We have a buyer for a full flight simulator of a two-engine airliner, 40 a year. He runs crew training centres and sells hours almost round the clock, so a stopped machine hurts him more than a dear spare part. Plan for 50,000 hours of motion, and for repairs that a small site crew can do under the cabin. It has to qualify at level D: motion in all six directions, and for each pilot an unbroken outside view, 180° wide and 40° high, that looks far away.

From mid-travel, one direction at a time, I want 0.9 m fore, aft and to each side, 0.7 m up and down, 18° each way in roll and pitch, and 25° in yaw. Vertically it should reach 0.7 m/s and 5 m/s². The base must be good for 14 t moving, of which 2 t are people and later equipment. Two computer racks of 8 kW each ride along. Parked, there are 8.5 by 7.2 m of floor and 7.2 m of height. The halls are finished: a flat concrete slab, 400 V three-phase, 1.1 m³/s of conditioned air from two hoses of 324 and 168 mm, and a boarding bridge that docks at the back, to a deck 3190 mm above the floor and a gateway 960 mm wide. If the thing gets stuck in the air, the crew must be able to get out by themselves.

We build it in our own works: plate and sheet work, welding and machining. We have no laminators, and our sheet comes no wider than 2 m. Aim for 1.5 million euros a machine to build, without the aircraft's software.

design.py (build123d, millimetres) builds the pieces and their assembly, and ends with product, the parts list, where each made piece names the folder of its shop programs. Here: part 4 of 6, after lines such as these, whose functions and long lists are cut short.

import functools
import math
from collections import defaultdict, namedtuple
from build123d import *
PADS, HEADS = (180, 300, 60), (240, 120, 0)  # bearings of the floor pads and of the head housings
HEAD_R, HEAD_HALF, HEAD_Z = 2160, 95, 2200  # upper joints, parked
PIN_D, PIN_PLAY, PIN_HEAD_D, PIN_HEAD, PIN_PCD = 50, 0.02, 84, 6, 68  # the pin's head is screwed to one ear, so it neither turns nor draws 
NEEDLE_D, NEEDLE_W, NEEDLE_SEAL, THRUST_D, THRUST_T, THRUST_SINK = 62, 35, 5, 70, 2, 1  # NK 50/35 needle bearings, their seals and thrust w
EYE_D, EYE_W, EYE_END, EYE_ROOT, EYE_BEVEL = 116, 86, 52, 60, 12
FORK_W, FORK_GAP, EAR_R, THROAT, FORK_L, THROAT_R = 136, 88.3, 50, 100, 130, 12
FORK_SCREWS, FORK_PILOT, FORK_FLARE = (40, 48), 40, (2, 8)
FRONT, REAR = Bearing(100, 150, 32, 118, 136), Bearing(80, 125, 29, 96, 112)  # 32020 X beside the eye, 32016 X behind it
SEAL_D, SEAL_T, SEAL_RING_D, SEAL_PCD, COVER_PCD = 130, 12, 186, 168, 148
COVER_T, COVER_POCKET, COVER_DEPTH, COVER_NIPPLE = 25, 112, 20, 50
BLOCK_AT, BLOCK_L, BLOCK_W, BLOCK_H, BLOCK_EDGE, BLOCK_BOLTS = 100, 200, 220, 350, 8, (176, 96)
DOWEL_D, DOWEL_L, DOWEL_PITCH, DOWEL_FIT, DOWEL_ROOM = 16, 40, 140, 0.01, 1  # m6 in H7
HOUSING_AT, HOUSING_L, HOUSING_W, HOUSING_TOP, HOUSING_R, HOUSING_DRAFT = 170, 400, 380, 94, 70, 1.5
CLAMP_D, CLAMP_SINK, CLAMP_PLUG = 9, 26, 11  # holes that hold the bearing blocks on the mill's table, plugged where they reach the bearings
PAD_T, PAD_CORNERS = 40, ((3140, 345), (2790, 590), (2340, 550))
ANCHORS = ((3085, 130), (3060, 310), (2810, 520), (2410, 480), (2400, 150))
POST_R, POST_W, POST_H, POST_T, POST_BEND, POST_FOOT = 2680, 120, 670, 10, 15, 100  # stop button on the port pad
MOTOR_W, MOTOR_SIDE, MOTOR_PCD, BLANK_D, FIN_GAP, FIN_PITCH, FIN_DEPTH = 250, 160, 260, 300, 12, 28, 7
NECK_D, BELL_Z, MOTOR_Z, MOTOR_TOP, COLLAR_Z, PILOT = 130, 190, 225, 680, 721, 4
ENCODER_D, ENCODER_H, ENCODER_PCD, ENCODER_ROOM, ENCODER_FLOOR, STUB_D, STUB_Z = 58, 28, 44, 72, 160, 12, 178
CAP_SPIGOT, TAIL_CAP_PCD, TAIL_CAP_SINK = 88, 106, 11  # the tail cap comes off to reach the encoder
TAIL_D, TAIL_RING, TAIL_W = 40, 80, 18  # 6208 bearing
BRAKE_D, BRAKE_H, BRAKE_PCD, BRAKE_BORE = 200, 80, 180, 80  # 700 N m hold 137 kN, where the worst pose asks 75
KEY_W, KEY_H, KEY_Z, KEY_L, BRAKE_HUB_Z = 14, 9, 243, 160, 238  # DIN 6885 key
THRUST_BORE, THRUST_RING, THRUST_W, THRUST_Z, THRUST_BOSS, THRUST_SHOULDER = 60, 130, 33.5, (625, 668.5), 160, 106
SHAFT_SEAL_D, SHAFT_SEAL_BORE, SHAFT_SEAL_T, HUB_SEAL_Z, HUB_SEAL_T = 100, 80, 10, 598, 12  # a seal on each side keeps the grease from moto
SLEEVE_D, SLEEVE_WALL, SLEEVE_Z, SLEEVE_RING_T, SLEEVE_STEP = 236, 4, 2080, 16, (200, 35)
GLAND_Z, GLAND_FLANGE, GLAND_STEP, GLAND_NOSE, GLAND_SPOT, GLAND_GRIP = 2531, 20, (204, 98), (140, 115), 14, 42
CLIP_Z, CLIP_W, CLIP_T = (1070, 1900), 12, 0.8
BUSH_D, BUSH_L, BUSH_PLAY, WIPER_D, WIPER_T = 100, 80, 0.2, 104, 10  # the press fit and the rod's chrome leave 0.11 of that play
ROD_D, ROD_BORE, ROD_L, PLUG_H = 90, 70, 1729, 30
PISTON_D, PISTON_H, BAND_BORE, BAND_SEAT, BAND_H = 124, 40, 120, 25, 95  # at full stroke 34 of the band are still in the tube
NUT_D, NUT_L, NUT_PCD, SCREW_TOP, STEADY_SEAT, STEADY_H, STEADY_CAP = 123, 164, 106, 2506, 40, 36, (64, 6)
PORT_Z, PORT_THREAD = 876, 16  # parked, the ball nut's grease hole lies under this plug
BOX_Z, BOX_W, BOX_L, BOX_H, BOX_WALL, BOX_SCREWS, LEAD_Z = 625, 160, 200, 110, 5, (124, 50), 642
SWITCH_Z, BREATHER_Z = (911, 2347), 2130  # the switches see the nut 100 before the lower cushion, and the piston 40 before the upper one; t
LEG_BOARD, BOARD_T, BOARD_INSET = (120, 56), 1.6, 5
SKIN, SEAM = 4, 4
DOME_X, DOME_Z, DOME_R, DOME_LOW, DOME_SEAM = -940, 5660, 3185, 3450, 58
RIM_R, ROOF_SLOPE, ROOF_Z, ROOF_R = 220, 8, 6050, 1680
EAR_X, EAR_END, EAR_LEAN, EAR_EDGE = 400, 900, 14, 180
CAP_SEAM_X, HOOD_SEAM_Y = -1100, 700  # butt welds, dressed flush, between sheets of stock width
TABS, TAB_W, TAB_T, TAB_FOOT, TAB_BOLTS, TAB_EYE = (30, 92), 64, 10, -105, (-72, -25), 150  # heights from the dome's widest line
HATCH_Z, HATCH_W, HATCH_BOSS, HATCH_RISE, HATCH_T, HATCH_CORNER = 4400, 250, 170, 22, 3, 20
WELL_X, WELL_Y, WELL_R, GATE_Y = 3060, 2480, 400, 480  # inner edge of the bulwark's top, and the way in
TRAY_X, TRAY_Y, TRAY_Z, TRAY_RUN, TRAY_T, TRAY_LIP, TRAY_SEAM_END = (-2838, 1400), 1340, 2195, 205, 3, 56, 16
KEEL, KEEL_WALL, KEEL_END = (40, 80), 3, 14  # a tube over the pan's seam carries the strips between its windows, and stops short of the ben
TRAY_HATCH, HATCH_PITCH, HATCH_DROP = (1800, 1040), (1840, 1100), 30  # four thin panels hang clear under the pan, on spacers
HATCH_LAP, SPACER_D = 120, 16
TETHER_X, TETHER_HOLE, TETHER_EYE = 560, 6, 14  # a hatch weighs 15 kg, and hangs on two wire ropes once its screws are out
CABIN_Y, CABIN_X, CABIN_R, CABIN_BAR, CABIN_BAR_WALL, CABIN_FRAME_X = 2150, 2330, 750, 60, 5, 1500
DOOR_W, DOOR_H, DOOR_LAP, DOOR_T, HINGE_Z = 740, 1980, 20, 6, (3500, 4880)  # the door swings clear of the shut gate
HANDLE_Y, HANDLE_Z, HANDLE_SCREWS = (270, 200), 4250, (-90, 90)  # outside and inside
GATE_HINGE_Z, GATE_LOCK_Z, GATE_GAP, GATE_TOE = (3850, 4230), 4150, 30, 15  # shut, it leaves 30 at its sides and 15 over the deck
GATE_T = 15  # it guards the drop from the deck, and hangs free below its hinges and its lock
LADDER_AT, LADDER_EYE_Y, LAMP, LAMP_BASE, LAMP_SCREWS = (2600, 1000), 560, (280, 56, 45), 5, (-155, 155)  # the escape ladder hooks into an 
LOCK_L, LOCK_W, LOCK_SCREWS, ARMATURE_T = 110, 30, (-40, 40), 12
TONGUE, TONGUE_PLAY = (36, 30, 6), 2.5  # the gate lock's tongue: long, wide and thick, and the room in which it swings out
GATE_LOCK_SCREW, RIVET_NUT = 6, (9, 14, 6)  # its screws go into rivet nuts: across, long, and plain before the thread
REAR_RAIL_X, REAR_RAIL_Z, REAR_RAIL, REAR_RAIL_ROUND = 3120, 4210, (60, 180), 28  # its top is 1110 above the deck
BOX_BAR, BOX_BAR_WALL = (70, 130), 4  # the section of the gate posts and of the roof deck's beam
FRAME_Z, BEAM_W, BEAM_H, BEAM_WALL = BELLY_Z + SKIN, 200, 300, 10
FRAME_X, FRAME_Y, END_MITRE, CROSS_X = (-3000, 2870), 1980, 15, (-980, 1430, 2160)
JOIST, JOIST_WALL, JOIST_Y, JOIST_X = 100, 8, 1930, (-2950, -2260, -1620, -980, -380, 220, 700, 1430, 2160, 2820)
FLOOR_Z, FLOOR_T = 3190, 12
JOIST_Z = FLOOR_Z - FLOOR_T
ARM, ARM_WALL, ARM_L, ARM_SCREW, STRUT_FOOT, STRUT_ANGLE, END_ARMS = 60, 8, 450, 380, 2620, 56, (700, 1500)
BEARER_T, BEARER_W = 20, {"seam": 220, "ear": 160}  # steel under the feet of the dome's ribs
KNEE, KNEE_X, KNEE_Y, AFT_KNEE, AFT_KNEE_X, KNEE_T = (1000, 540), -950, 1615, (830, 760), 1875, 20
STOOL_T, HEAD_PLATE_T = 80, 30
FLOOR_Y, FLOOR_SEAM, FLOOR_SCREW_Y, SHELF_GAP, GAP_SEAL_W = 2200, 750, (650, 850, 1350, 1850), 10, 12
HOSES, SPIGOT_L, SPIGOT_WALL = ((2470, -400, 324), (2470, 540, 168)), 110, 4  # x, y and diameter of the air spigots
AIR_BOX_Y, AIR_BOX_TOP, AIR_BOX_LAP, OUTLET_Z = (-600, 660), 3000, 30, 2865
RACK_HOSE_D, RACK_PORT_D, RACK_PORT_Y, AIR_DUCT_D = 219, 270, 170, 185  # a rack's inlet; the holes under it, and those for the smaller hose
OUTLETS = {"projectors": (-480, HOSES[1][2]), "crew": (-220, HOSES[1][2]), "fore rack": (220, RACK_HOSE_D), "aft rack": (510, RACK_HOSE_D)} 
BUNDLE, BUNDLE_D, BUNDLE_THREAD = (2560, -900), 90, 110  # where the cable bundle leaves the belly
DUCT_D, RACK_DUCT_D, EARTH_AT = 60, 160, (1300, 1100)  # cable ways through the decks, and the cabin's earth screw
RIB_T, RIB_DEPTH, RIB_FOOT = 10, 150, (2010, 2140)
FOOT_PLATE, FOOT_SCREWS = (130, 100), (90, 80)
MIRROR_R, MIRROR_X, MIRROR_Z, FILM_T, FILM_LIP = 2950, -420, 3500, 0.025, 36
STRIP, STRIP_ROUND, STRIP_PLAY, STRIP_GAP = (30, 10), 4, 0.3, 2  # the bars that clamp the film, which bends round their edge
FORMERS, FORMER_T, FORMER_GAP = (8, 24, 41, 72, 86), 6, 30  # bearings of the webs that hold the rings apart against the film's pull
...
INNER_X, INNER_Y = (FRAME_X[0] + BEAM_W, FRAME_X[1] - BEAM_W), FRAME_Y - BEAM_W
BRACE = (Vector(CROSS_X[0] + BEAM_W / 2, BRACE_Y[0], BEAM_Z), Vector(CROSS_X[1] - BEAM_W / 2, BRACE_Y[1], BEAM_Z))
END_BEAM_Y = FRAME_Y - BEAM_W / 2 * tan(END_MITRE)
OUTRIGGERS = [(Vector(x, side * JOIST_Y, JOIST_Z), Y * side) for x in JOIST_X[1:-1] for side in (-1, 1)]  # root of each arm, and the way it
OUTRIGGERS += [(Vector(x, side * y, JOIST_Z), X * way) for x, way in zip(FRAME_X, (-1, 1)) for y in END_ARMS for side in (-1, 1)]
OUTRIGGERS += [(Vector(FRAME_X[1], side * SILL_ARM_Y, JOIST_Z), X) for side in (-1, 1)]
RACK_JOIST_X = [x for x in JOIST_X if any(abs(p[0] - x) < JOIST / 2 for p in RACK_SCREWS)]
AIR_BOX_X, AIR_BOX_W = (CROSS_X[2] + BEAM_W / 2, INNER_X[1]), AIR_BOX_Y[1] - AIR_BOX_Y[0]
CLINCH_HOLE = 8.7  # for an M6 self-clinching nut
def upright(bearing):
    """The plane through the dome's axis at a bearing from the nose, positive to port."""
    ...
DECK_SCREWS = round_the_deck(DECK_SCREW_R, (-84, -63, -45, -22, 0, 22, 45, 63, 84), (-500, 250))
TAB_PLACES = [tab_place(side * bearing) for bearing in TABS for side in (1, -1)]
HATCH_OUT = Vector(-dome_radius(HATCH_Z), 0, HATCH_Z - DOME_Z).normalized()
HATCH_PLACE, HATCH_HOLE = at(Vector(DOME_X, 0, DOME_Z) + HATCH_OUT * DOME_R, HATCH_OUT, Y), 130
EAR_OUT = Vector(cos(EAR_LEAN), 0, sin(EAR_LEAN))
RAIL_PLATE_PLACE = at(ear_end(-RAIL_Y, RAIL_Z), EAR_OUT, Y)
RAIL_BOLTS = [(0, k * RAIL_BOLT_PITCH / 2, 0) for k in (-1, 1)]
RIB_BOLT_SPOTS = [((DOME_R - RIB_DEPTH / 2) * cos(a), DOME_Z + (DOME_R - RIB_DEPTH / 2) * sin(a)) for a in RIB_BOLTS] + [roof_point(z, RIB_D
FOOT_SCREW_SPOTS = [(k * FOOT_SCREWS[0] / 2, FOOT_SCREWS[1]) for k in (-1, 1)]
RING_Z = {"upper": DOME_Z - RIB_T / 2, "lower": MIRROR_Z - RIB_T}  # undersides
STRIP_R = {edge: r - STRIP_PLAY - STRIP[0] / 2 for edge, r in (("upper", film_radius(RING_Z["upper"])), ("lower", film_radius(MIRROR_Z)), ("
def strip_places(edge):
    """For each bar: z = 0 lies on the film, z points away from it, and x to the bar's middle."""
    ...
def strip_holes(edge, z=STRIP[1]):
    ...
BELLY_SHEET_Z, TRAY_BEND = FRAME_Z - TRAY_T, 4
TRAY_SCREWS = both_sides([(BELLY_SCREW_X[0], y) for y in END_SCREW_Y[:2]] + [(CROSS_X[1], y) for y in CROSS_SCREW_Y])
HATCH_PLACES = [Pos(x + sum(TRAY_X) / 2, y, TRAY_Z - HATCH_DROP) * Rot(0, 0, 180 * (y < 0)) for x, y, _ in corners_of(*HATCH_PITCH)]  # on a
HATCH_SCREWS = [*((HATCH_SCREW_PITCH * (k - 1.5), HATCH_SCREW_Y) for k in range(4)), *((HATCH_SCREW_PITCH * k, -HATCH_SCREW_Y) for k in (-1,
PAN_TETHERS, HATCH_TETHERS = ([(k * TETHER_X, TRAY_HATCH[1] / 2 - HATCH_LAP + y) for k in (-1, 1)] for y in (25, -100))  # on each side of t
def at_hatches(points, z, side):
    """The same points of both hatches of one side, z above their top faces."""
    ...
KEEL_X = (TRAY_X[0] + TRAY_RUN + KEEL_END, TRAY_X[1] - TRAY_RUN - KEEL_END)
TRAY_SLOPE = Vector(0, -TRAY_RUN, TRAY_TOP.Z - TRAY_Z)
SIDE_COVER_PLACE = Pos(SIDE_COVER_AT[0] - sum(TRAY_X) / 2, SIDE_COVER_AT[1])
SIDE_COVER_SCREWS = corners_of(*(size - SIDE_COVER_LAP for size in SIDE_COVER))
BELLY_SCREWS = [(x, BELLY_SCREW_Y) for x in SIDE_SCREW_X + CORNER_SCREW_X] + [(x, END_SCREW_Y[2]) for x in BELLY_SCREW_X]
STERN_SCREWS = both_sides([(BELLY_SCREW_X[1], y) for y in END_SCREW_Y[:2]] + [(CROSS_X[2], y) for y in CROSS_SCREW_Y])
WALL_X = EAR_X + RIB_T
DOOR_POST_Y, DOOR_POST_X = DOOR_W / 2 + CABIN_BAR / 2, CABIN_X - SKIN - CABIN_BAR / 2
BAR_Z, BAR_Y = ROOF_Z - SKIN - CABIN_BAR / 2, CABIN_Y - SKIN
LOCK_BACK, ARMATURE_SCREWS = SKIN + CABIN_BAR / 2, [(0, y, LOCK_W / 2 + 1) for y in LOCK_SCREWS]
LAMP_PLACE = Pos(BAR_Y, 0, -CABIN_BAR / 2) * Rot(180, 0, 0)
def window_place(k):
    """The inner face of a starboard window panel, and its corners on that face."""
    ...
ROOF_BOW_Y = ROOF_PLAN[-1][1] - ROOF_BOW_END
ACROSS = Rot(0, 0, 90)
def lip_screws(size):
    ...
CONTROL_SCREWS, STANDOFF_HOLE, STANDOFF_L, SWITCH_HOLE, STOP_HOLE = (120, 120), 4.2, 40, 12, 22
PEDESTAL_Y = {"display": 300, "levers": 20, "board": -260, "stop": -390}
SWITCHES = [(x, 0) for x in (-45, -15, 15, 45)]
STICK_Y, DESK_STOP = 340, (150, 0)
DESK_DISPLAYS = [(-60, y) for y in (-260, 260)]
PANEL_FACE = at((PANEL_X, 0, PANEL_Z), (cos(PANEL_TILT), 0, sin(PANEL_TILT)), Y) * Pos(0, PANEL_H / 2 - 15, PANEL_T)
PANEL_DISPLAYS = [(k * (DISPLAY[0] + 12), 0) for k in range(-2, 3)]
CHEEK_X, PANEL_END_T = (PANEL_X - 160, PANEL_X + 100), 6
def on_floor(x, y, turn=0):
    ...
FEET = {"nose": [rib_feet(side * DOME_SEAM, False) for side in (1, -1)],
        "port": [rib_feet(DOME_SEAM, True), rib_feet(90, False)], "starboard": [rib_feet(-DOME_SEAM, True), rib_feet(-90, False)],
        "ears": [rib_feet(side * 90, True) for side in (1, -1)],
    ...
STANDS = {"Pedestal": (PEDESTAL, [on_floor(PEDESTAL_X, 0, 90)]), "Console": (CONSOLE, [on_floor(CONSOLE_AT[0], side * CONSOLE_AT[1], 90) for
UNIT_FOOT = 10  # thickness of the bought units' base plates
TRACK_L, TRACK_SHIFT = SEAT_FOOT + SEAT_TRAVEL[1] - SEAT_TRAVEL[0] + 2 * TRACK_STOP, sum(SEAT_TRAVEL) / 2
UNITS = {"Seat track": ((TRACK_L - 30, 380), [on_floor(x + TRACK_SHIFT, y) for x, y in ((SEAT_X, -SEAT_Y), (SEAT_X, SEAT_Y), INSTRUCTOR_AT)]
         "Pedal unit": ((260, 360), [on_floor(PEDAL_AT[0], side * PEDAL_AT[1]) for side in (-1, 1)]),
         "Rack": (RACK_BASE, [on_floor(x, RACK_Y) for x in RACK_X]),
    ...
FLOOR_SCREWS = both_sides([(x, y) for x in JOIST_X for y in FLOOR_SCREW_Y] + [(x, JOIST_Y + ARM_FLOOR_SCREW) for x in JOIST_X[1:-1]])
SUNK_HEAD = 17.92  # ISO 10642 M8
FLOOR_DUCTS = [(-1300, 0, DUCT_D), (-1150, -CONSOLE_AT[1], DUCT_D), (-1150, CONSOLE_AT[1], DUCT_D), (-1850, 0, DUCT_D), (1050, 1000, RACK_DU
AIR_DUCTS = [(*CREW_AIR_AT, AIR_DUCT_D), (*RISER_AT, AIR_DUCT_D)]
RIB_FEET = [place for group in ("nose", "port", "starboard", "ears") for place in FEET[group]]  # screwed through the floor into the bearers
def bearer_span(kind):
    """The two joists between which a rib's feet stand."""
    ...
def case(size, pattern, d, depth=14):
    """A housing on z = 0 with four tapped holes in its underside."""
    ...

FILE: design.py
def make_projector():
    """Its lens looks along -x."""
    with BuildPart() as projector:
        case(PROJECTOR, PROJECTOR_SCREWS, 8, 18)
        fillet(projector.edges().filter_by(Axis.X), 15)
        with Locations(at((-PROJECTOR[0] / 2, 0, PROJECTOR[2] * 0.6), -X)):
            Cylinder(60, 110, align=LOW)
    return projector.part


def make_side_stick():
    with BuildPart() as stick:
        case((160, 160, 50), CONTROL_SCREWS, 8, 18)
        turn([(0, 50), (100, 50), (30, 110), (42, 130, 4), (48, 250, 14), (0, 250)])
    return stick.part


def make_thrust_levers():
    with BuildPart() as levers:
        case((200, 260, 70), CONTROL_SCREWS, 8, 18)
        for x in (-45, 45):
            block((x - 6, x + 6), (-15, 15), (70, 200))
            with Locations(at((x, 0, 210), X)):
                Cylinder(22, 70)
    return levers.part


def make_panel_stop():
    """The panel's face is z = 0."""
    return turned([(0, -50), (STOP_HOLE, -50), (STOP_HOLE, 0), (30, 0), (30, 14), (40, 14), (40, 30, 6), (0, 30)])


def make_push_switch():
    return turned([(0, -22), (SWITCH_HOLE, -22), (SWITCH_HOLE, 0), (15, 0), (15, 2), (9, 2), (9, 6), (0, 6)])


def make_sunk_screw(m, length):
    with BuildPart() as screw:
        turn([(0, -length), (m, -length), (m, (m - SUNK_HEAD) / 2), (SUNK_HEAD, 0), (0, 0)])
        with BuildSketch():
            RegularPolygon(0.3 * m, 6, major_radius=False)
        extrude(amount=-0.4 * m, mode=Mode.SUBTRACT)
    return screw.part


def make_screen_bush():
    (d, length), (flange, t) = SCREEN_BUSH, SCREEN_BUSH_FLANGE
    return turned([(8.4, 0), (d, 0), (d, length), (flange, length), (flange, length + t), (8.4, length + t)])


def make_rivet_nut():
    """z = 0 is the wall's outer face; the bulge that setting raises behind the wall is left out"""
    d, length, plain = RIVET_NUT
    return turned([(GATE_LOCK_SCREW, -length), (d, -length), (d, 0), (d - 2, 0), (d - 2, -plain), (GATE_LOCK_SCREW, -plain)])


def make_clinch_nut():
    return turned([(6, -0.9), (CLINCH_HOLE, -0.9), (CLINCH_HOLE, 0), (11, 0), (11, 4), (6, 4)])


def make_hatch_spacer():
    """Self-clinching; it hangs from z = 0."""
    return turned([(6, -HATCH_DROP), (SPACER_D, -HATCH_DROP), (SPACER_D, 0), (CLINCH_HOLE, 0), (CLINCH_HOLE, TRAY_T), (6, TRAY_T)])


def make_standoff():
    """Self-clinching; z = 0 is the panel's outer face."""
    return turned([(3, 0), (STANDOFF_HOLE, 0), (STANDOFF_HOLE, STANDOFF_L), (3, STANDOFF_L)])


def make_grommet(d, length=FLOOR_T, wall=4):
    """Its flange lies on z = 0."""
    return turned([(d - 2 * wall, -length), (d, -length, 1), (d, 0), (d + 10, 0), (d + 10, 3, 1), (d - 2 * wall, 3, 1)])


def make_hose_clamp(d):
    """The end of a hose, as its two clips squeeze it on the spigot."""
    with BuildPart() as cuff:
        turn(ring(d + 6, d - 0.6, 0, 80))
        for z in (10, 50):
            turn(ring(d + 9, d + 2, z, z + 16))
            block((d / 2 + 2, d / 2 + 18), (-20, 20), (z + 1, z + 15))
    return cuff.part


def make_bundle_gland():
    """Its body stands on z = 0."""
    bore = BUNDLE_D + 0.4
    return turned([(bore, -22), (BUNDLE_THREAD, -22), (BUNDLE_THREAD, 0), (BUNDLE_THREAD + 25, 0), (BUNDLE_THREAD + 25, 60, 8), (bore, 60)])


def make_smoke_detector():
    return turned([(0, 0), (100, 0), (100, 25), (70, 48, 4), (0, 48)])


def make_t_screw():
    with BuildPart() as screw:
        turn([(0, -16), (6, -16), (6, 0), (16, 0), (16, 34), (0, 34)])
        with Locations(at((0, 0, 34), X)):
            Cylinder(7, 70)
    return screw.part


def make_tether_eye():
    """Self-clinching; it stands on z = 0, with its hole along x."""
    with BuildPart() as eye:
        turn([(0, -TRAY_T), (TETHER_HOLE, -TRAY_T), (TETHER_HOLE, 0), (12, 0), (12, TETHER_EYE + 6, 2), (0, TETHER_EYE + 6)])
        drill([(6, 0, TETHER_EYE)], X, 4, 12)
    return eye.part


HINGE_D, HINGE_L, HINGE_PIN, HINGE_OUT, HINGE_FLAP = 20, 100, 11, 13, 7


def make_hinge_pin_half(t):
    """Weld-on hinge about z for a leaf t thick; the wall lies behind flap and leaf toward -x, the leaf's edge HINGE_OUT toward +y."""
    with BuildPart() as half:
        turn([(0, -HINGE_L), (HINGE_D, -HINGE_L), (HINGE_D, 0), (HINGE_PIN, 0), (HINGE_PIN, HINGE_L + 0.2), (HINGE_D, HINGE_L + 0.2), (HINGE_D, HINGE_L + 4), (0, HINGE_L + 4)])
        block((-HINGE_FLAP - t, -4), (-50, 4), (-HINGE_L, 0))
    return half.part


def make_hinge_socket_half():
    with BuildPart() as half:
        turn(ring(HINGE_D, HINGE_PIN + 0.2, 0, HINGE_L))
        block((-HINGE_FLAP, 0), (6, 40), (0, HINGE_L))
    return half.part


def make_door_handle():
    """z = 0 lies on the door."""
    with BuildPart() as handle:
        extrude(outline([(-102, 0), (-78, 0), (-78, 35), (78, 35), (78, 0), (102, 0), (102, 55), (-102, 55)], Plane.YZ), 11, both=True)
        drill([(0, y, 0) for y in HANDLE_SCREWS], -Z, 8, 18)
    return handle.part


def make_lock_armature():
    """Placed as its lock is."""
    with BuildPart() as armature:
        block((-ARMATURE_T, 0), (-LOCK_L / 2, LOCK_L / 2), (2, LOCK_W))
        drill(ARMATURE_SCREWS, X, 8, ARMATURE_T)
    return armature.part


def make_lock(screw=4):
    """z = 0 lies on the post, x = 0 on the shut leaf, y is up; the button on its inboard face lets the crew out."""
    with BuildPart() as lock:
        block((-CABIN_BAR - SKIN, -ARMATURE_T), (-LOCK_L / 2, LOCK_L / 2), (0, LOCK_W))
        with Locations(at((-CABIN_BAR - SKIN, 0, LOCK_W / 2), -X)):
            Cylinder(11, 8, align=LOW)
        drill([(-LOCK_BACK, y, LOCK_W) for y in LOCK_SCREWS], Z, CLEAR[screw], LOCK_W)
    return lock.part


def tongue(play=0, mode=Mode.ADD):
    length, width, thickness = (size + 2 * play for size in TONGUE)
    block((-ARMATURE_T - length, -ARMATURE_T), (-width / 2, width / 2), ((LOCK_W - thickness) / 2, (LOCK_W + thickness) / 2), mode)


def make_gate_lock():
    """A sprung bolt inside it drops through the tongue. The docked bridge's signal draws it back; so does the mushroom button inboard, without current, and opens the stop circuit."""
    with BuildPart() as lock:
        add(make_lock(GATE_LOCK_SCREW))
        add(at((-CABIN_BAR - SKIN - 8, 0, LOCK_W / 2), -X) * turned([(0, 0), (14, 0), (14, 12), (40, 12), (40, 24, 5), (0, 24)]))
        tongue(TONGUE_PLAY, Mode.SUBTRACT)
    return lock.part


def make_gate_tongue():
    with BuildPart() as part:
        add(make_lock_armature())
        tongue()
        drill([(-ARMATURE_T - TONGUE[0] + 12, 0, LOCK_W)], Z, 12, LOCK_W)
    return part.part


# ================================================================ putting it together
places, bodies, joins, locks = defaultdict(list), defaultdict(list, floor=[]), [], {}


def xyz(point):
    return [round(v, 4) for v in Vector(point)]


def copies(name, piece):
    return [place * piece for place in places[name]]


def join(how, first, *others):
    joins.extend([a, b, how] for a in first for other in others for b in other)


class Kit:
    """Pieces that go together in one frame, in the order of the calls."""

    def __init__(self, body, frame=Location()):
        self.body, self.frame, self.steps = body, frame, []

    def place(self, name, *spots, body=None):
        spots = [self.frame * (s if isinstance(s, Location) else Pos(s)) for s in spots or [Location()]]
        names = [f"{name}-{len(places[name]) + k + 1}" for k in range(len(spots))]
        places[name] += spots
        bodies[body or self.body] += names
        return names

    def step(self, names, way=Z, travel=200, **words):
        self.steps.append({"put": names, **({"from": xyz(pointing(self.frame, way).normalized()), "travel": travel} if self.steps else {}), **words})
        return names

    def put(self, name, *spots, way=Z, travel=200, body=None):
        return self.step(self.place(name, *spots, body=body), way, travel)

    def screw(self, name, points, out, body=None):
        """Screws whose heads bear at the points, on a face that looks along out."""
        return self.put(name, *(at(p, out) for p in points), way=out, travel=int(name.split("x")[-1]) + 5, body=body)

    def thread_in(self, name, spots, *moves, body=None):
        """Fasteners that reach their place inside a room by several straight moves, listed from the place outward."""
        self.steps.append({"put": self.place(name, *spots, body=body), "path": [xyz(move) for move in moves]})
        return self.steps[-1]["put"]

    def pair(self, names, spot, turning, way, travel=100):
        """The fixed and the turning part of a bought unit."""
        fixed, moving = self.place(names[0], spot), self.place(names[1], spot, body=turning)
        self.step(fixed + moving, way, travel)
        return fixed, moving

    def take(self, kit, name, way=Z, travel=200):
        self.steps.append({"group": name, "steps": kit.steps})
        self.step([f"@{name}"], way, travel)


def up(z):
    return Pos(0, 0, z)


def down(z):
    return Pos(0, 0, z) * Rot(180, 0, 0)


def fit_nipples(kit, points, out):
    kit.put("Grease nipple", *(at(p, out) for p in points), way=out, travel=20)


def fit_eye(kit, shaft_name, front, gasket):
    """A swivel shaft with the bearings of its pin, and from behind its seal ring and front bearing."""
    shaft = kit.put(shaft_name)
    for out in (X, -X):
        floor = EYE_W / 2 - THRUST_SINK
        for name, depth in (("Needle bearing", NEEDLE_SEAL + NEEDLE_W), ("Needle seal", NEEDLE_SEAL), ("Thrust washer", 0)):
            join("press", shaft, kit.put(name, at(out * (floor - depth), out), way=out, travel=60))
    join("press", gasket.put("Seal ring"), gasket.put("Swivel seal"))
    kit.take(gasket, f"seal of {kit.body}", -Z, 450)
    cup, cone = kit.place("Front bearing cup", up(-front - FRONT.width), body=gasket.body), kit.place("Front bearing cone", up(-front - FRONT.width))
    kit.step(cup + cone, -Z, 450)
    join("press", shaft, cone)
    return shaft, cup


def fit_swivel(kit, housing, eye, shaft_name, x, front, length):
    """A shaft goes into its housing on the bench; the nut on its rear cone sets the preload."""
    shaft, front_cup = fit_eye(eye, shaft_name, front, Kit(kit.body, kit.frame * Pos(x, 0, -front)))
    kit.take(eye, eye.body, Z, length + 60)
    kit.screw("Cap screw M8x25", [(x + p[0], p[1], SEAL_T - front) for p in circle_of(4, SEAL_PCD, 45)], Z)
    cup, cone = kit.pair(("Swivel bearing cup", "Swivel bearing cone"), Pos(x, 0, 0) * down(REAR.width - front - length), eye.body, -Z)
    kit.put("Swivel locknut", Pos(x, 0, 0) * down(-front - length), way=-Z, travel=60, body=eye.body)
    join("press", housing, front_cup, cup)
    join("press", shaft, cone)


def fit_pin(site, body, fork):
    """Pin, screws and nipple all go in from the one side of a fork."""
    kit = Kit(body, fork * at(X * FORK_W / 2, X, Y))
    kit.steps = site.steps
    kit.put("Joint pin", travel=FORK_W + 5)
    kit.screw("Button screw M6x16", lifted(PIN_SCREWS, PIN_HEAD), Z)
    fit_nipples(kit, [PIN_NIPPLE], Z)


def build_foot(site, pad, n, frame):
    kit = Kit("floor", frame)
    fit_swivel(kit, kit.put("Foot block"), Kit(f"foot cross {n}", frame), "Foot shaft", 0, BLOCK_AT, BLOCK_L)
    kit.put("Block cover", up(-BLOCK_AT - BLOCK_L), way=-Z, travel=40)
    kit.screw("Cap screw M8x35", circle_of(6, COVER_PCD, 30, -BLOCK_AT - BLOCK_L - COVER_T), -Z)
    fit_nipples(kit, [(0, COVER_NIPPLE, -BLOCK_AT - BLOCK_L - COVER_T)], -Z)
    join("press", pad, site.put("Dowel", *(moved(frame, p) - Z * DOWEL_L / 2 for p in DOWEL_SPOTS), travel=30))
    site.take(kit, f"foot {n}")
    bolts = Kit("floor", frame)
    bolts.steps = site.steps
    bolts.put("Block bolt", *(at(p, Y) for p in BLOCK_BOLT_SPOTS), way=Y, travel=BLOCK_H + PAD_T)


def build_screw(leg, n):
    """The ball screw in its thrust bearings."""
    screw_body = f"screw {n}"
    thrust = leg.put("Thrust housing")
    races = [leg.pair(("Thrust bearing cup", "Thrust bearing cone"), up(THRUST_Z[1]), screw_body, Z)]
    cap = leg.put("Bearing cap", up(BEARING_CAP_Z), travel=30)
    join("press", cap, leg.put("Shaft seal", up(SHAFT_SEAL_Z), travel=30))
    screw, nut = leg.place("Ball screw", body=screw_body), leg.place("Ball nut", up(NUT_TOP), body=f"rod {n}")
    leg.step(screw + nut, Z, 720)
    races.append(leg.pair(("Thrust bearing cup", "Thrust bearing cone"), down(THRUST_Z[0] + THRUST_W), screw_body, -Z, 500))  # back to back with the first
    join("press", thrust, cap, *(cup for cup, _ in races))
    leg.put("Thrust locknut", down(THRUST_Z[0]), way=-Z, travel=460, body=screw_body)
    join("press", thrust, leg.put("Hub seal", up(HUB_SEAL_Z), way=-Z, travel=460))
    join("press", screw, leg.put("Key", way=X, travel=20, body=screw_body), *(cone for _, cone in races))
    fit_nipples(leg, [THRUST_NIPPLE], Y)
    return screw, nut


def build_motor(leg, n, screw):
    """From the thrust housing down to the fork."""
    screw_body = f"screw {n}"
    motor = Kit(leg.body, leg.frame)
    housing = motor.put("Motor housing")
    stator, rotor = motor.pair(("Stator", "Rotor"), Location(), screw_body, Z, 400)
    join("glue", housing, stator)
    join("glue", rotor, motor.put("Rotor hub", travel=400, body=screw_body))
    leg.take(motor, f"motor {n}", -Z, 530)
    leg.screw("Cap screw M16x70", circle_of(4, MOTOR_PCD, 45, COLLAR_Z), Z)
    leg.pair(("Brake", "Brake hub"), Location(), screw_body, -Z, 150)
    leg.put("Tail locknut", down(BRAKE_HUB_Z), way=-Z, travel=100, body=screw_body)
    join("press", screw, leg.pair(("Tail bearing outer", "Tail bearing inner"), up(MOTOR_Z - TAIL_W), screw_body, -Z)[1])
    bell = Kit(leg.body, leg.frame)
    bell.put("End bell")
    bell.put("Wave washer", up(TAIL_FLOOR), travel=40)
    leg.take(bell, f"bell {n}", -Z, 100)
    leg.screw("Cap screw M16x65", circle_of(4, MOTOR_PCD, 45, BELL_Z), -Z)
    leg.screw("Cap screw M8x55", circle_of(6, BRAKE_PCD, 30, BELL_Z), -Z)
    leg.put("Cable gland M10", at(BRAKE_GLAND, -Z), way=-Z, travel=15)
    leg.put("Screw plug", *(at(p, -Z) for p in RELEASE_PORTS), way=-Z, travel=15)
    leg.pair(("Encoder", "Encoder hub"), up(ENCODER_Z), screw_body, -Z)
    leg.screw("Cap screw M5x12", [(0, 0, STUB_Z - ENCODER_WEB)], -Z, screw_body)
    leg.screw("Cap screw M4x35", circle_of(2, ENCODER_PCD, 0, ENCODER_Z - ENCODER_H), -Z)
    leg.put("Tail cap", way=-Z, travel=50)
    leg.screw("Cap screw M10x65", circle_of(6, TAIL_CAP_PCD, 0, FORK_L + TAIL_CAP_SINK), -Z)
    leg.put("Encoder socket", at(ENCODER_SOCKET, -Y), way=-Y, travel=15)
    leg.put("Fork", down(0), way=-Z, travel=20)
    leg.screw("Cap screw M12x45", corners_of(*FORK_SCREWS, THROAT), -Z)
    return stator + rotor


def build_ram(leg, n, twist):
    """Rod, tube and gland."""
    leg.put("Steady", up(SCREW_TOP), travel=50, body=f"screw {n}")
    leg.put("Pin cap", up(SCREW_TOP + STEADY_H), travel=15, body=f"screw {n}")
    leg.screw("Cap screw M10x30", [(0, 0, SCREW_TOP + STEADY_H + STEADY_CAP[1])], Z, f"screw {n}")
    ram = Kit(f"rod {n}", leg.frame)
    piston, rod = ram.put("Piston", up(ROD_Z)), ram.put("Rod", up(ROD_Z), travel=50)
    join("weld", rod, piston, ram.put("Rod plug", up(ROD_Z + ROD_L) * twist, travel=50))  # TIG, the piston inside the rod's bore; the rod's spigot is ground before, its running face after
    join("press", piston, ram.put("Guide band", up(NUT_TOP + BAND_SEAT - BAND_H + 0.4), way=-Z, travel=50))
    leg.take(ram, f"rod {n}", Z, 1700)
    leg.screw("Cap screw M8x45", circle_of(6, NUT_PCD, 0, ROD_Z - 9), Z, ram.body)

    barrel = Kit(leg.body, leg.frame)
    tube = barrel.put("Leg tube")
    barrel.put("Sleeve ring", up(SLEEVE_Z) * Rot(0, 0, 90), travel=450)
    join("weld", tube, barrel.put("Tube collar", up(COLLAR_Z), way=-Z, travel=40), barrel.put("Tube cup", down(GLAND_Z), travel=40))  # MIG fillets; a mandrel holds both true to the bore
    leg.take(barrel, f"tube {n}", Z, 2100)
    leg.screw("Cap screw M8x60", cup_screws(MOTOR_TOP - PILOT), -Z)
    leg.put("Upper cushion", down(GLAND_Z - PILOT), travel=420)
    nose = Kit(leg.body, leg.frame * up(GLAND_Z))
    gland = nose.put("Gland")
    join("press", gland, nose.put("Guide bush", up(-PILOT), way=-Z), nose.put("Wiper", up(CUSHION_SEAT - WIPER_T)))
    fit_nipples(nose, [GLAND_NIPPLE], Y)
    leg.take(nose, f"gland {n}", Z, 300)
    leg.screw("Cap screw M8x60", cup_screws(GLAND_Z + GLAND_GRIP), Z)
    join("press", gland, leg.put("Lower cushion", up(GLAND_Z + CUSHION_SEAT), travel=170))
    for out, z in zip(SWITCH_SIDES, SWITCH_Z):
        leg.put("Limit switch", on_tube(out, z), way=out, travel=40)
    leg.put("Breather", on_tube(-Y, BREATHER_Z), way=-Y, travel=40)
    leg.put("Screw plug", on_tube(X, PORT_Z), way=X, travel=15)
    conduit = leg.thread_in("Conduit", [Y * CONDUIT_Y], pointing(leg.frame, -Z) * 60, pointing(leg.frame, Y) * 100)
    leg.steps.append({"put": leg.place("Conduit clip", *map(up, CLIP_Z)), "in_place": "opened"})
    join("clamp", leg.steps[-1]["put"], tube, conduit)
    leg.put("Sleeve", travel=750)
    for x, y, z in SLEEVE_SCREWS:
        leg.screw("Button screw M6x10", [(x, y, z)], (x, y, 0))
    leg.put("Fork", up(LEG_L) * twist, travel=20, body=ram.body)
    leg.screw("Cap screw M12x45", [moved(twist, p) for p in corners_of(*FORK_SCREWS, LEG_L - THROAT)], Z, ram.body)


BOX_PLACE = at((0, -MOTOR_W / 2, BOX_Z), -Y, X)


def fit_earth(kit, place):
    """On bare metal."""
    kit.put("Earth lug", place)
    kit.put("Toothed washer", place * up(LUG_T), travel=15)
    kit.screw("Button screw M8x12", [moved(place, (0, 0, LUG_T + TOOTHED_WASHER[2]))], Z)

def build_terminal_box(leg):
    kit = Kit(leg.body, leg.frame * BOX_PLACE)
    kit.steps = leg.steps
    box = kit.put("Terminal box")
    kit.screw("Cap screw M6x16", BOX_FLOOR_SPOTS, Z)
    join("press", box, kit.put(f"Grommet {LEAD_HOLE}", (0, LEAD_Z - BOX_Z, BOX_WALL), travel=130))  # shuts the way from box to winding off from the housing's grooves
    kit.put("Leg board", (*BOX_BOARD, BOX_BOSS))
    kit.screw("Cap screw M3x8", lifted(BOX_BOARD_SPOTS, BOARD_T), Z)
    kit.put("Terminal block", (*BOX_TERMINALS, BOX_BOSS))
    kit.screw("Cap screw M4x12", lifted(TERMINAL_SPOTS, 5), Z)
    fit_earth(kit, Pos(BOX_EARTH) * Rot(0, 0, 90))
    for x, z, thread in BOX_GLANDS.values():
        kit.put(f"Cable gland M{thread}", at((x, -BOX_L / 2, z), -Y), way=-Y, travel=20)
    kit.put("Cable gland M16", at((0, BOX_L / 2, SWITCH_GLAND), Y), way=Y, travel=20)
    kit.put("Terminal lid", up(BOX_H))
    kit.screw("Cap screw M5x16", lifted(BOX_LID_SCREWS, BOX_WALL), Z)


def build_leg(site, n):
    """Builds leg n and pins it to its foot."""
    foot, head, bearing = LEGS[n - 1]
    way, radial, swivel = (head - foot).normalized(), spot(bearing, 1), swivel_frame(foot, head)
    pin = radial.cross(way).normalized()
    pin *= math.copysign(1, pin.Z)
    leg = Kit(f"leg {n}", at(foot, way, pointing(swivel, X)))
    twist = leg.frame.inverse() * at(foot, way, -pin)  # the head's pin goes in from below, so a leg comes out from under the propped cabin
    screw, nut = build_screw(leg, n)
    build_ram(leg, n, twist)
    motor = build_motor(leg, n, screw)
    build_terminal_box(leg)
    site.take(leg, leg.body, way, 150)
    fit_pin(site, leg.body, leg.frame * down(0))
    return {"ball screw": screw + nut, "motor": motor, "frame": leg.frame, "swivel": swivel, "head": at(head, radial, pin), "fork": leg.frame * up(LEG_L) * twist}


def build_head(site, bearing, legs):
    """Builds a head on the bench, brings its two eyes into the forks, and pins them."""
    frame = at(spot(bearing, HEAD_R, 0, HEAD_Z), spot(bearing, 1), spot(bearing, 0, 1))
    shafts = {n: moved(frame.inverse(), head).X for n, (_, head, b) in enumerate(LEGS, 1) if b == bearing}
    kit, top = Kit("cabin", frame), Kit("cabin", head_place(bearing, HEAD_Z + HOUSING_TOP))
    top.steps = kit.steps
    housing = kit.put("Head housing")
    for out, mouths in ((Z, [(x, y, (CLAMP_D - CLAMP_SINK) / 2 - HOUSING_AT) for x, y in HOUSING_CLAMPS]), (-Y, [(x, -HOUSING_TOP, z) for x, z in HOUSING_HOLDS])):
        join("press", housing, kit.put("Sealing plug", *(at(p, out) for p in mouths), way=out, travel=30))
    for n, x in shafts.items():
        fit_swivel(kit, housing, Kit(f"head cross {n}", legs[n]["head"]), "Head shaft", x, HOUSING_AT, HOUSING_L)
    kit.put("Housing cover", up(-HOUSING_AT - HOUSING_L), way=-Z, travel=40)
    kit.screw("Cap screw M8x35", [(x + p[0], p[1], -HOUSING_AT - HOUSING_L - COVER_T) for x in shafts.values() for p in circle_of(4, COVER_PCD, 45)], -Z)
    fit_nipples(kit, HOUSING_NIPPLES, -Y)
    join("press", housing, top.put("Dowel", *((z, x, HEAD_PLATE_T / 2 - DOWEL_L) for x, _, z in HOUSING_DOWELS), travel=30))
    join("press", top.put("Head plate"), top.put("Dowel", *at_height(STOOL_DOWELS, HEAD_PLATE_T - DOWEL_L / 2), travel=30))
    kit.screw("Cap screw M20x55", lifted(HOUSING_BOLT_SPOTS, HEAD_PLATE_T, Y), Y)
    site.take(kit, f"head {bearing}", spot(bearing, -1), 200)
    for n in shafts:
        fit_pin(site, f"rod {n}", legs[n]["fork"])


def head_place(bearing, z):
    return Rot(0, 0, bearing) * Pos(HEAD_R, 0, z)


def build_pads(site):
    for k, bearing in enumerate(PADS):
        turned_to = Rot(0, 0, bearing)
        anchors = [moved(turned_to, (x, y, 0)) for x, y in both_sides(ANCHORS)]
        pad = site.put("Floor pad", turned_to)
        site.put("Anchor", *anchors)
        site.put("Anchor washer", *(p + Z * PAD_T for p in anchors))
        site.put("Anchor nut", *(p + Z * (PAD_T + 4) for p in anchors))
        for n in (2 * k + 1, 2 * k + 2):
            build_foot(site, pad, n, swivel_frame(*LEGS[n - 1][:2]))


STOP_PLACE = Rot(0, 0, PADS[1]) * Pos(POST_R, 0, PAD_T) * Rot(0, 0, 90)


def build_stop_post(site):
    kit = Kit("floor", STOP_PLACE)
    kit.steps = site.steps
    kit.put("Stop post")
    kit.screw("Cap screw M10x25", [(y, POST_R - x, POST_T) for x, y, _ in POST_SCREWS], Z)
    kit.step(kit.place("Stop station", at((0, 0, 0), -X, -Y)) + kit.place("Stop button", (-45, 0, POST_H)), -X)
    kit.screw("Cap screw M6x20", [(POST_T, 0, z) for z in STOP_SCREW_Z], X)


def build_air_box(cabin, beams):
    """Returns its spigots."""
    box = cabin.put("Air box", (0, sum(AIR_BOX_Y) / 2, 0))
    join("weld", beams, box)
    for y in (AIR_BOX_Y[0], AIR_BOX_Y[1] + TRAY_T):
        join("weld", cabin.put("Air box end", at((0, y, 0), -Y, X), way=Y * y), box, beams)
    spigots = [cabin.put(f"{OUTLET_KINDS[d]} spigot", place, way=-X) for place, d in OUTLET_PLACES]
    join("weld", box, *spigots)
    return spigots


OUTLET_KINDS, OUTLET_PLACES = {HOSES[1][2]: "Small", RACK_HOSE_D: "Rack"}, [(at((AIR_BOX_X[0], y, OUTLET_Z), X, Z), d) for y, d in OUTLETS.values()]


def build_frame(cabin):
    """MIG welded. Then floors, shelves and sheets are clamped on, the frame is drilled through their holes and tapped, and it is painted."""
    port = cabin.put("Side beam", (INNER_X[0], -BEAM_Y, BEAM_Z))
    ends = [cabin.put("End beam", at((x, way * END_BEAM_Y, BEAM_Z), Z, -way * Y), way=-way * X) for x, way in zip(END_X, (1, -1))]
    sides = [port, cabin.put("Side beam", (INNER_X[0], BEAM_Y, BEAM_Z), way=Y)]
    crosses = [cabin.put("Cross beam", at((x, -INNER_Y, BEAM_Z), Z, Y)) for x in CROSS_X]
    for side in sides:
        join("weld", side, *ends, *crosses)
    for side in (1, -1):
        start, end = (Vector(p.X, side * p.Y, p.Z) for p in BRACE)
        join("weld", cabin.put("Brace", at(start, side * Z, end - start)), *crosses[:2])
    for bearing, under in zip(HEADS, ([sides[0], crosses[0]], [sides[1], crosses[0]], crosses[1:])):
        where = (KNEE_X, math.copysign(KNEE_Y, sin(bearing))) if bearing else (AFT_KNEE_X, 0)
        knee = cabin.put("Knee plate" if bearing else "Aft knee plate", (*where, FRAME_Z - KNEE_T), way=-Z)
        join("weld", knee, *under, cabin.put("Head stool", head_place(bearing, FRAME_Z - KNEE_T - STOOL_T), way=-Z))
    spigots, joists, arms = build_air_box(cabin, crosses[2] + ends[1]), {}, {}
    carriers = {JOIST_X[0]: ends[0], JOIST_X[-1]: ends[1], **dict(zip(CROSS_X, crosses))}
    for x in JOIST_X:
        rests = {y: carriers[x] if x in (JOIST_X[0], JOIST_X[-1]) else side for y, side in zip((-BEAM_Y, BEAM_Y), sides)} | ({0: carriers[x]} if x in carriers else {})
        posts = [cabin.put("Frame post", at((x, y, BEAM_TOP), X, Z)) for y in rests]
        joist = joists[x] = cabin.put("Rack joist" if x in RACK_JOIST_X else "Sill joist" if x == JOIST_X[-1] else "Joist", at((x, -JOIST_Y, JOIST_Z - JOIST / 2), Z, Y))
        for post, beam in zip(posts, rests.values()):
            join("weld", post, beam, joist)
        for root, out in OUTRIGGERS:
            if abs(root.X - x) <= JOIST / 2:
                arm = arms[x, out.Y] = cabin.put("Outrigger arm", at(root - Z * ARM / 2, Z, out), way=out)
                beam, face = (sides[out.Y > 0], FRAME_Y - JOIST_Y) if out.Y else (carriers[x], 0)
                foot = Vector(root.X, root.Y, STRUT_FOOT) + out * face
                strut = cabin.put("Outrigger strut", at(foot, out.cross(Z), out * cos(STRUT_ANGLE) + Z * sin(STRUT_ANGLE)), way=out)
                join("weld", arm, joist, strut)
                join("weld", strut, beam)
    port_bearer = up(JOIST_Z - BEARER_T)
    for side, place in ((-1, port_bearer), (1, flipped(port_bearer, BEARER_T))):
        join("weld", cabin.put("Seam bearer", place), *(joists[x] for x in bearer_span("seam")))
        join("weld", cabin.put("Ear bearer", place), *(arms[x, side] for x in bearer_span("ear")))
    for spigot_copy, (place, d) in zip(spigots, OUTLET_PLACES):
        join("clamp", spigot_copy, cabin.put(f"{OUTLET_KINDS[d]} hose clamp", place * up(-SPIGOT_L), way=-X))


def flipped(place, t):
    """Where a flat piece of thickness t lies as its own mirror image in y."""
    def image(v):
        return Vector(v.X, -v.Y, v.Z)

    return at(image(moved(place, (0, 0, t))), -image(pointing(place)), image(pointing(place, X)))


def at_height(points, z):
    return [(p[0], p[1], z) for p in points]


def screw_down(cabin, feet):
    cabin.screw("Button screw M8x20", [moved(place, (*p, RIB_T)) for place in feet for p in FOOT_SCREW_SPOTS], Z)


LOFT = Vector(100, 0, 5300)  # free air under the roof's opening


def screw_down_inside(cabin, feet, sideways=0):
    """The same from inside the dome or the cabin; a foot under the mirror is reached sideways."""
    for place in feet:
        spots, middle = [moved(place, (*p, RIB_T)) for p in FOOT_SCREW_SPOTS], moved(place, (0, FOOT_SCREWS[1], RIB_T))
        inboard = Vector(max(DOME_X - middle.X, 0), -middle.Y, 0).normalized()
        moves = (Z * 40, inboard * sideways) if sideways else (Z * (LOFT.Z - middle.Z), Vector(LOFT.X - middle.X, -middle.Y, 0))
        cabin.thread_in("Cap screw M8x35" if place in RIB_FEET else "Button screw M8x20", spots, *moves)


def build_belly(cabin):
    under = up(BELLY_SHEET_Z)
    for name in ("Fore belly sheet", "Aft belly sheet"):
        cabin.put(name, under, flipped(under, TRAY_T), way=-Z)
    stern, tray = Kit("cabin"), Kit("cabin")
    sheet = stern.put("Stern sheet", under)
    for size, (x, y, _) in zip(("Large", "Small"), HOSES):
        spigot_copy = stern.put(f"{size} spigot", (x, y, BELLY_SHEET_Z), way=-Z)
        join("weld", sheet, spigot_copy)
        join("clamp", spigot_copy, stern.put(f"{size} hose clamp", (x, y, BELLY_SHEET_Z - SPIGOT_L), way=-Z))
    stern.put("Bundle gland", (*BUNDLE, FRAME_Z), travel=20)
    stern.put("Bundle nut", Pos(*BUNDLE) * down(BELLY_SHEET_Z), way=-Z, travel=20)
    cabin.take(stern, "stern", -Z)
    pans = {-1: tray.put("Tray pan"), 1: tray.put("Starboard tray pan", way=Y)}
    join("weld", *pans.values())
    join("weld", tray.put("Tray keel", (KEEL_X[0], 0, TRAY_Z + TRAY_T + KEEL[1] / 2)), *pans.values())  # MIG, stitched on both sides
    port_side = at((sum(TRAY_X) / 2, TRAY_RUN - TRAY_Y, TRAY_Z), X.cross(TRAY_SLOPE), X)
    for side, pan in pans.items():
        join("press", pan, tray.put("Hatch spacer", *at_hatches(HATCH_SCREWS, HATCH_DROP, side), way=-Z, travel=15), tray.put("Tether eye", *(at(p, Z, Y) for p in at_hatches(PAN_TETHERS, HATCH_DROP + TRAY_T, side)), travel=15))
        place = port_side if side < 0 else flipped(port_side, TRAY_T)
        wall = tray.put("Tray side", place, way=side * Y)
        join("weld", pan, wall)
        cover = Kit("cabin", place * SIDE_COVER_PLACE * (up(TRAY_T) if side < 0 else down(0)))
        cover.steps = tray.steps
        join("press", wall, cover.put("Clinch nut", *(Pos(p) * down(-TRAY_T) for p in SIDE_COVER_SCREWS), way=-Z, travel=15))
        cover.put("Side cover", travel=20)
        cover.screw("Button screw M6x12", lifted(SIDE_COVER_SCREWS, TRAY_T), Z)
    cabin.take(tray, "tray", -Z)
    cabin.screw("Button screw M8x16", at_height([*both_sides(BELLY_SCREWS), *STERN_SCREWS, *TRAY_SCREWS], BELLY_SHEET_Z), -Z)
    for k, place in enumerate(HATCH_PLACES):
        hatch = Kit("cabin", place)
        join("press", hatch.put("Tray hatch", up(-TRAY_T)), hatch.put("Tether eye", *(at((*p, 0), Z, Y) for p in HATCH_TETHERS), travel=15))
        cabin.take(hatch, f"hatch {k + 1}", -Z)
    cabin.put("T screw", *(at(p, -Z) for side in (-1, 1) for p in at_hatches(HATCH_SCREWS, -TRAY_T, side)), way=-Z, travel=20)


def build_floor(cabin):
    centre, port, starboard_side = (cabin.put(name, up(JOIST_Z)) for name in ("Centre floor", "Port floor", "Starboard floor"))
    cabin.screw("Sunk screw M8x25", at_height(FLOOR_SCREWS, FLOOR_Z), Z)
    for x, y, d in FLOOR_DUCTS + AIR_DUCTS:
        join("press", centre if abs(y) < FLOOR_SEAM else port if y < 0 else starboard_side, cabin.put(f"Grommet {d}", (x, y, FLOOR_Z), travel=20))
    join("glue", cabin.put("Gap seal", up(JOIST_Z)), centre, port, starboard_side)
    fit_earth(cabin, on_floor(*EARTH_AT))


def build_units(cabin):
    for name, (pattern, spots) in UNITS.items():
        for k, place in enumerate(spots, 1):
            if name == "Seat track":
                locks[f"Seat {k}"] = cabin.step(cabin.place(name, place) + cabin.place("Seat", place * Pos(-TRACK_SHIFT, 0), body=f"seat {k}"), Z, 700)
            elif name == "Rack":
                rack = Kit("cabin", place)
                join("clamp", rack.put(name), rack.put("Rack hose clamp", (0, -RACK_PORT_Y, -SPIGOT_L), way=-Z))
                cabin.take(rack, f"rack {k}", Z, 700)
            else:
                cabin.put(name, place, travel=700)
        for side in (-1, 1):  # round the unit's side
            cabin.thread_in("Cap screw M8x30" if name == "Rack" else "Button screw M8x20", [moved(place, p) for place in spots for p in corners_of(*pattern, UNIT_FOOT) if p[1] * side > 0], Z * 35, Y * 120 * side, Z * 1900)


def mount(kit, name, place, pattern, screw, t=STAND_T):
    """A bought unit on a panel, screwed from behind."""
    kit.put(name, place, way=pointing(place), travel=50)
    kit.screw(screw, [moved(place, p) for p in corners_of(*pattern, -t)], -pointing(place))


def mount_switch(kit, name, nut, spots, t=STAND_T):
    kit.put(name, *spots, travel=60)
    kit.put(nut, *(Pos(p) * down(-t) for p in spots), way=-Z, travel=60)


def mount_board(kit, panel, y, top, t=STAND_T):
    holes = [(x, y + dy, top) for x, dy, _ in board_holes(PANEL_BOARD)]
    join("press", panel, kit.put("Standoff", *(at(p, -Z) for p in holes), travel=50))
    mount_switch(kit, "Push button", "Button nut", [(x, y + dy, top) for x, dy in SWITCHES], t)
    kit.put("Panel board", Pos(0, y, 0) * down(top - STANDOFF_L), way=-Z, travel=30)
    kit.screw("Cap screw M3x8", lifted(holes, -STANDOFF_L - BOARD_T), -Z)


def build_main_panel(cabin):
    panel = Kit("cabin")
    face = panel.put("Main panel")
    for side, foot in zip((1, -1), FEET["panel"]):
        end = at((0, -PANEL_W / 2, 0), -Y, X)
        join("weld", panel.put("Panel end", end if side > 0 else flipped(end, PANEL_END_T), way=-side * Y), face, panel.put("Foot plate", foot, way=side * Y))
    for p in PANEL_DISPLAYS:
        mount(panel, "Display", PANEL_FACE * Pos(*p), (VESA, VESA), "Cap screw M4x12", PANEL_T)
    cabin.take(panel, "main panel", Z, 1000)
    screw_down(cabin, FEET["panel"])


def build_stands(cabin):
    for name, (size, spots) in STANDS.items():
        for k, place in enumerate(spots):
            kit, top = Kit("cabin", place), size[2]
            sheet = kit.put(name, ACROSS)
            for out in (X, -X):
                join("weld", sheet, kit.put(f"{name} side", at(out * (size[0] / 2 - PANEL_T), out, Z.cross(out)), way=out))
            if name == "Pedestal":
                mount(kit, "Display", Pos(0, PEDESTAL_Y["display"], top), (VESA, VESA), "Cap screw M4x12")
                mount(kit, "Thrust levers", Pos(0, PEDESTAL_Y["levers"], top), CONTROL_SCREWS, "Button screw M8x16")
                mount_board(kit, sheet, PEDESTAL_Y["board"], top)
                mount_switch(kit, "Panel stop", "Stop nut", [(0, PEDESTAL_Y["stop"], top)])
            elif name == "Console":
                mount(kit, "Side stick", Pos(0, STICK_Y, top), CONTROL_SCREWS, "Button screw M8x16")
            else:
                for p in DESK_DISPLAYS:
                    mount(kit, "Display", Pos(*p, top) * Rot(0, 0, 90), (VESA, VESA), "Cap screw M4x12")
                mount_switch(kit, "Panel stop", "Stop nut", [(*DESK_STOP, top)])
            cabin.take(kit, f"{name} {k + 1}")
            cabin.screw("Button screw M8x16", [moved(place * ACROSS, p) for p in lip_screws(size)], Z)


OVERHEAD_PLACE = Pos(OVERHEAD_X, 0, COCKPIT_ROOF) * Rot(180, 0, 90)


def build_cockpit(cabin):
    """TIG welded along its ridges."""
    shell, frames = Kit("cabin"), []
    walls = [shell.put("Cockpit wall", at((0, 0, (FLOOR_Z + COCKPIT_SILL) / 2), side * Y, X), way=side * Y) for side in (1, -1)]
    join("weld", *walls)
    for wall, side, feet in zip(walls, (1, -1), (FEET["cockpit"][:2], FEET["cockpit"][2:])):
        join("weld", wall, shell.put("Foot plate", *feet, way=-Z))
        for k, name in enumerate(("Windscreen frame", "Side window frame", "Rear window frame")):
            place = window_place(k)[0]
            place = place if side > 0 else flipped(place, PANEL_T)
            frames.append(shell.put(name, place, way=pointing(place) * side))
            join("weld", frames[-1], wall, *frames[-2:-1] * (k > 0))
    roof = shell.put("Cockpit roof", up(COCKPIT_ROOF))
    join("weld", roof, shell.put("Cockpit bow", *(at((x, -ROOF_BOW_Y, COCKPIT_ROOF + PANEL_T + ROOF_BOW / 2), Z, Y) for x in ROOF_BOW_X)))
    overhead = Kit("cabin", OVERHEAD_PLACE)
    overhead.steps = shell.steps
    sheet = overhead.put("Overhead panel")
    join("weld", roof, *frames, sheet)
    mount_board(overhead, sheet, 0, OVERHEAD[2], PANEL_T)
    cabin.take(shell, "cockpit", Z, 1400)
    screw_down(cabin, FEET["cockpit"])


def seam_place(bearing):
    """The plane of a dome seam; 90 stands for the seam in front of the ear."""
    return Pos((EAR_X - DOME_X) * (abs(bearing) == 90), 0, 0) * upright(bearing).location


def put_tabs(kit, spots):
    for place in spots:
        tab = Kit("cabin", place)
        tab.steps = kit.steps
        tab.put("Lifting tab")
        tab.screw("Bolt M10x25", [(0, z, TAB_T) for z in TAB_BOLTS], Z)
        tab.put("Nut M10", *(Pos(0, z, 0) * down(-SKIN - 0.02) for z in TAB_BOLTS), way=-Z, travel=20)


def build_segment(cabin, name, ribs, tabs):
    """Bowl, roof, ribs and mirror rings are TIG welded into one segment of the dome."""
    kit, kind, side = Kit("cabin"), "nose" if name == "Nose" else "side", -1 if name == "Starboard" else 1
    inward = X if kind == "nose" else Y * side

    def flat(place):
        return place if side > 0 else flipped(place, RIB_T)

    bowl = kit.put(f"{name} bowl")
    upper = kit.put(f"Upper {kind} ring", flat(up(RING_Z["upper"])))
    roof = kit.put(f"{name} roof")
    lower = kit.put(f"Lower {kind} ring", flat(up(RING_Z["lower"])), way=inward, travel=400)
    join("weld", upper, bowl, roof)
    join("weld", lower, bowl)
    for bearing in (k * b for b in FORMERS for k in (1, -1) if (b < DOME_SEAM if kind == "nose" else b > DOME_SEAM and k == side)):
        plane = upright(bearing)
        join("weld", kit.put("Mirror former", plane.location * up(-FORMER_T / 2), way=-plane.x_dir, travel=400), bowl, upper, lower)
    cheek, stays = [], []
    if kind == "side":
        cheek = kit.put("Cheek", flat(at((MIRROR_X + RIB_T, 0, 0), -X, -Y)), way=X)
        stays = kit.put("Cheek stay", *(at((0, 0, DOME_Z), (0, sin(a), -side * cos(a)), X) * up(-FORMER_T / 2) for a in CHEEK_STAYS), way=X)
        join("weld", cheek, bowl, upper, lower, stays)
        join("weld", stays, bowl)
    for (bearing, aft), foot in zip(ribs, FEET[name.lower()]):
        place = seam_place(bearing) * up(-RIB_T * ((bearing > 0) == aft))
        rib = kit.put("Rib", place, way=pointing(place) * (1 if (bearing > 0) == aft else -1), travel=30)
        join("weld", rib, bowl, roof, kit.put("Foot plate", foot, way=-Z), upper + lower if abs(bearing) < 90 else stays)
    put_tabs(kit, tabs)
    nuts = [(x, y) for x, y in DECK_SCREWS if ("Nose" if abs(math.degrees(math.atan2(y, DOME_X - x))) < DOME_SEAM else "Port" if y < 0 else "Starboard") == name]
    join("press", roof, kit.put("Clinch nut", *(Pos(*p) * down(ROOF_Z - SKIN) for p in nuts), way=-Z, travel=15))
    if kind == "nose":
        hatch = Kit("cabin", HATCH_PLACE)
        join("glue", hatch.put("Nose hatch"), bowl, hatch.put("Film sensor", down(HATCH_RISE - HATCH_T), way=-Z))  # polyurethane
        kit.take(hatch, "nose hatch", HATCH_OUT)
    cabin.take(kit, f"{name} segment", Z, 2000)
    screw_down_inside(cabin, FEET[name.lower()], 500)
    return upper + lower + cheek


def bolt_seam(cabin, bearing):
    seam = Kit("cabin", seam_place(bearing))
    seam.steps = cabin.steps
    seam.screw("Bolt M10x35", at_height(RIB_BOLT_SPOTS, RIB_T), Z)
    seam.put("Nut M10", *(Pos(*p) * down(-RIB_T) for p in RIB_BOLT_SPOTS), way=-Z, travel=20)


def bolt_ear(cabin, bearing):
    """Each bolt and nut comes in through the hollow of the ribs."""
    place = seam_place(bearing)
    hollow_of_rib = moved(place, (CABIN_Y + 200, 4900, 0))
    for p in RIB_BOLT_SPOTS:
        for name, spot_on_rib in (("Bolt M10x35", Pos(*p, RIB_T)), ("Nut M10", Pos(*p) * down(-RIB_T))):
            seat = place * spot_on_rib
            clear = moved(seat, (0, 0, 40))
            stations = [seat.position, clear, Vector(clear.X, hollow_of_rib.Y, hollow_of_rib.Z), hollow_of_rib - X * 150, LOFT]
            cabin.thread_in(name, [seat], *(b - a for a, b in zip(stations, stations[1:])))


def build_dome(cabin):
    frame = build_segment(cabin, "Nose", [(DOME_SEAM, False), (-DOME_SEAM, False)], TAB_PLACES[:2])
    for name, side, tab in (("Port", 1, TAB_PLACES[2]), ("Starboard", -1, TAB_PLACES[3])):
        frame += build_segment(cabin, name, [(side * DOME_SEAM, True), (side * 90, False)], [tab])
        bolt_seam(cabin, side * DOME_SEAM)
    film = cabin.place("Mirror film")
    cabin.steps.append({"put": film, "in_place": "opened"})
    join("glue", film, frame)
    for edge in ("end", "upper", "lower"):
        for place in strip_places(edge):
            fit_clamp_bar(cabin, edge, place)


def fit_clamp_bar(cabin, edge, place):
    """A bar and its screws come over the cockpit, or from aft, and are laid on square to the film."""
    middle = moved(place, (STRIP_R[edge], 0, 0))
    inward = Vector(DOME_X - 400 - middle.X, -middle.Y, 0).normalized() * 150
    way = [inward, X * 1000] if edge == "end" else [inward, Z * (LOFT.Z - middle.Z), Vector(LOFT.X - middle.X, -middle.Y, 0) - inward]
    cabin.thread_in(f"{edge.capitalize()} clamp bar", [place], pointing(place) * (STRIP[1] + 2), *way)
    cabin.thread_in("Cap screw M6x20", [place * Pos(p) for p in strip_holes(edge)], pointing(place) * 25, *way)


BEAM_PLACES = [*(at((x, -BAR_Y, BAR_Z), Z, Y) for x in (WALL_X + CABIN_BAR / 2, CABIN_FRAME_X)), at((DOOR_POST_X, -BAR_Y, FLOOR_Z + DOOR_H + CABIN_BAR / 2), X, Y)]  # the last is the lintel

def build_rear_cabin(cabin):
    """TIG welded on its frame of square tube."""
    kit = Kit("cabin")
    hood = kit.put("Cabin hood")
    hood_sides = [kit.put("Hood side", (0, side * (BAR_Y + HOOD_SEAM_Y) / 2, 0), way=side * Y) for side in (-1, 1)]
    beams, lintel = kit.put("Roof beam", *BEAM_PLACES[:2], way=-Z), kit.put("Roof beam", BEAM_PLACES[2], way=-X)
    join("weld", hood, *hood_sides)
    join("weld", beams + lintel, hood, *hood_sides)
    for k, (name, side) in enumerate((("Port", 1), ("Starboard", -1))):
        place = at((0, -BAR_Y, 0), -Y, X)
        wall, gable = (kit.put(panel, place if side > 0 else flipped(place, SKIN), way=-side * Y) for panel in ("Cabin wall", "Cabin gable"))
        post = kit.put("Wall post", at((CABIN_FRAME_X, side * (CABIN_BAR / 2 - BAR_Y), FLOOR_Z + RIB_T), Y, Z), way=side * Y)
        jamb = kit.put("Door post", at((DOOR_POST_X, -side * DOOR_POST_Y, FLOOR_Z + RIB_T), side * Y, Z), way=-X)
        join("weld", wall + gable, hood_sides[k], post)
        join("weld", gable, beams, lintel)
        join("weld", post, beams[1:], kit.put("Foot plate", FEET["walls"][k], way=-Z))
        join("weld", jamb, hood, lintel, kit.put("Foot plate", FEET["door"][k], way=-Z))
        rib = kit.put("Rib", seam_place(90 * side) * up(-RIB_T * (side > 0)), way=-X)
        ear = kit.put(f"{name} ear", way=Z - side * Y)
        join("weld", rib, gable, wall, ear, kit.put("Foot plate", FEET["ears"][k], way=-Z))
        join("weld", ear, wall, gable)
        bolts = [moved(RAIL_PLATE_PLACE, (x, y, -SKIN)) for x, y, _ in RAIL_BOLTS]
        join("press", ear, kit.put("Clinch nut", *(at((p.X, side * p.Y, p.Z), -EAR_OUT) for p in bolts), way=-EAR_OUT, travel=15))
    join("glue", hood_sides[1], kit.put("Smoke detector", Pos(*SMOKE_AT) * down(ROOF_Z - SKIN), way=-Z))
    for place in (beam * LAMP_PLACE for beam in BEAM_PLACES):
        kit.put("Cabin lamp", place, way=pointing(place))
        kit.screw("Cap screw M4x12", [moved(place, (x, 0, LAMP_BASE)) for x in LAMP_SCREWS], pointing(place))
    cabin.take(kit, "rear cabin", Z, 2900)
    screw_down_inside(cabin, FEET["walls"] + FEET["door"] + FEET["ears"])
    for bearing in (90, -90):
        bolt_ear(cabin, bearing)
    return hood


LEAVES = {"Door": (CABIN_X, DOOR_W / 2, HINGE_Z, HANDLE_Z), "Gate": (REAR_RAIL_X + BOX_BAR[0] / 2, GATE_Y, GATE_HINGE_Z, GATE_LOCK_Z)}  # face that it shuts on, half its opening, heights of hinges and lock
HINGED_EDGES = {"Door": DOOR_LAP, "Gate": -GATE_GAP}  # how far each reaches past its opening
LEAF_T = {"Door": DOOR_T, "Gate": GATE_T}
HINGE_PLACES = {name: [Pos(x + LEAF_T[name] + HINGE_FLAP, -half - HINGED_EDGES[name] - HINGE_OUT, z) for z in heights] for name, (x, half, heights, _) in LEAVES.items()}
LOCK_PLACES = {name: at((x, half, z), -Y, X) for name, (x, half, _, z) in LEAVES.items()}
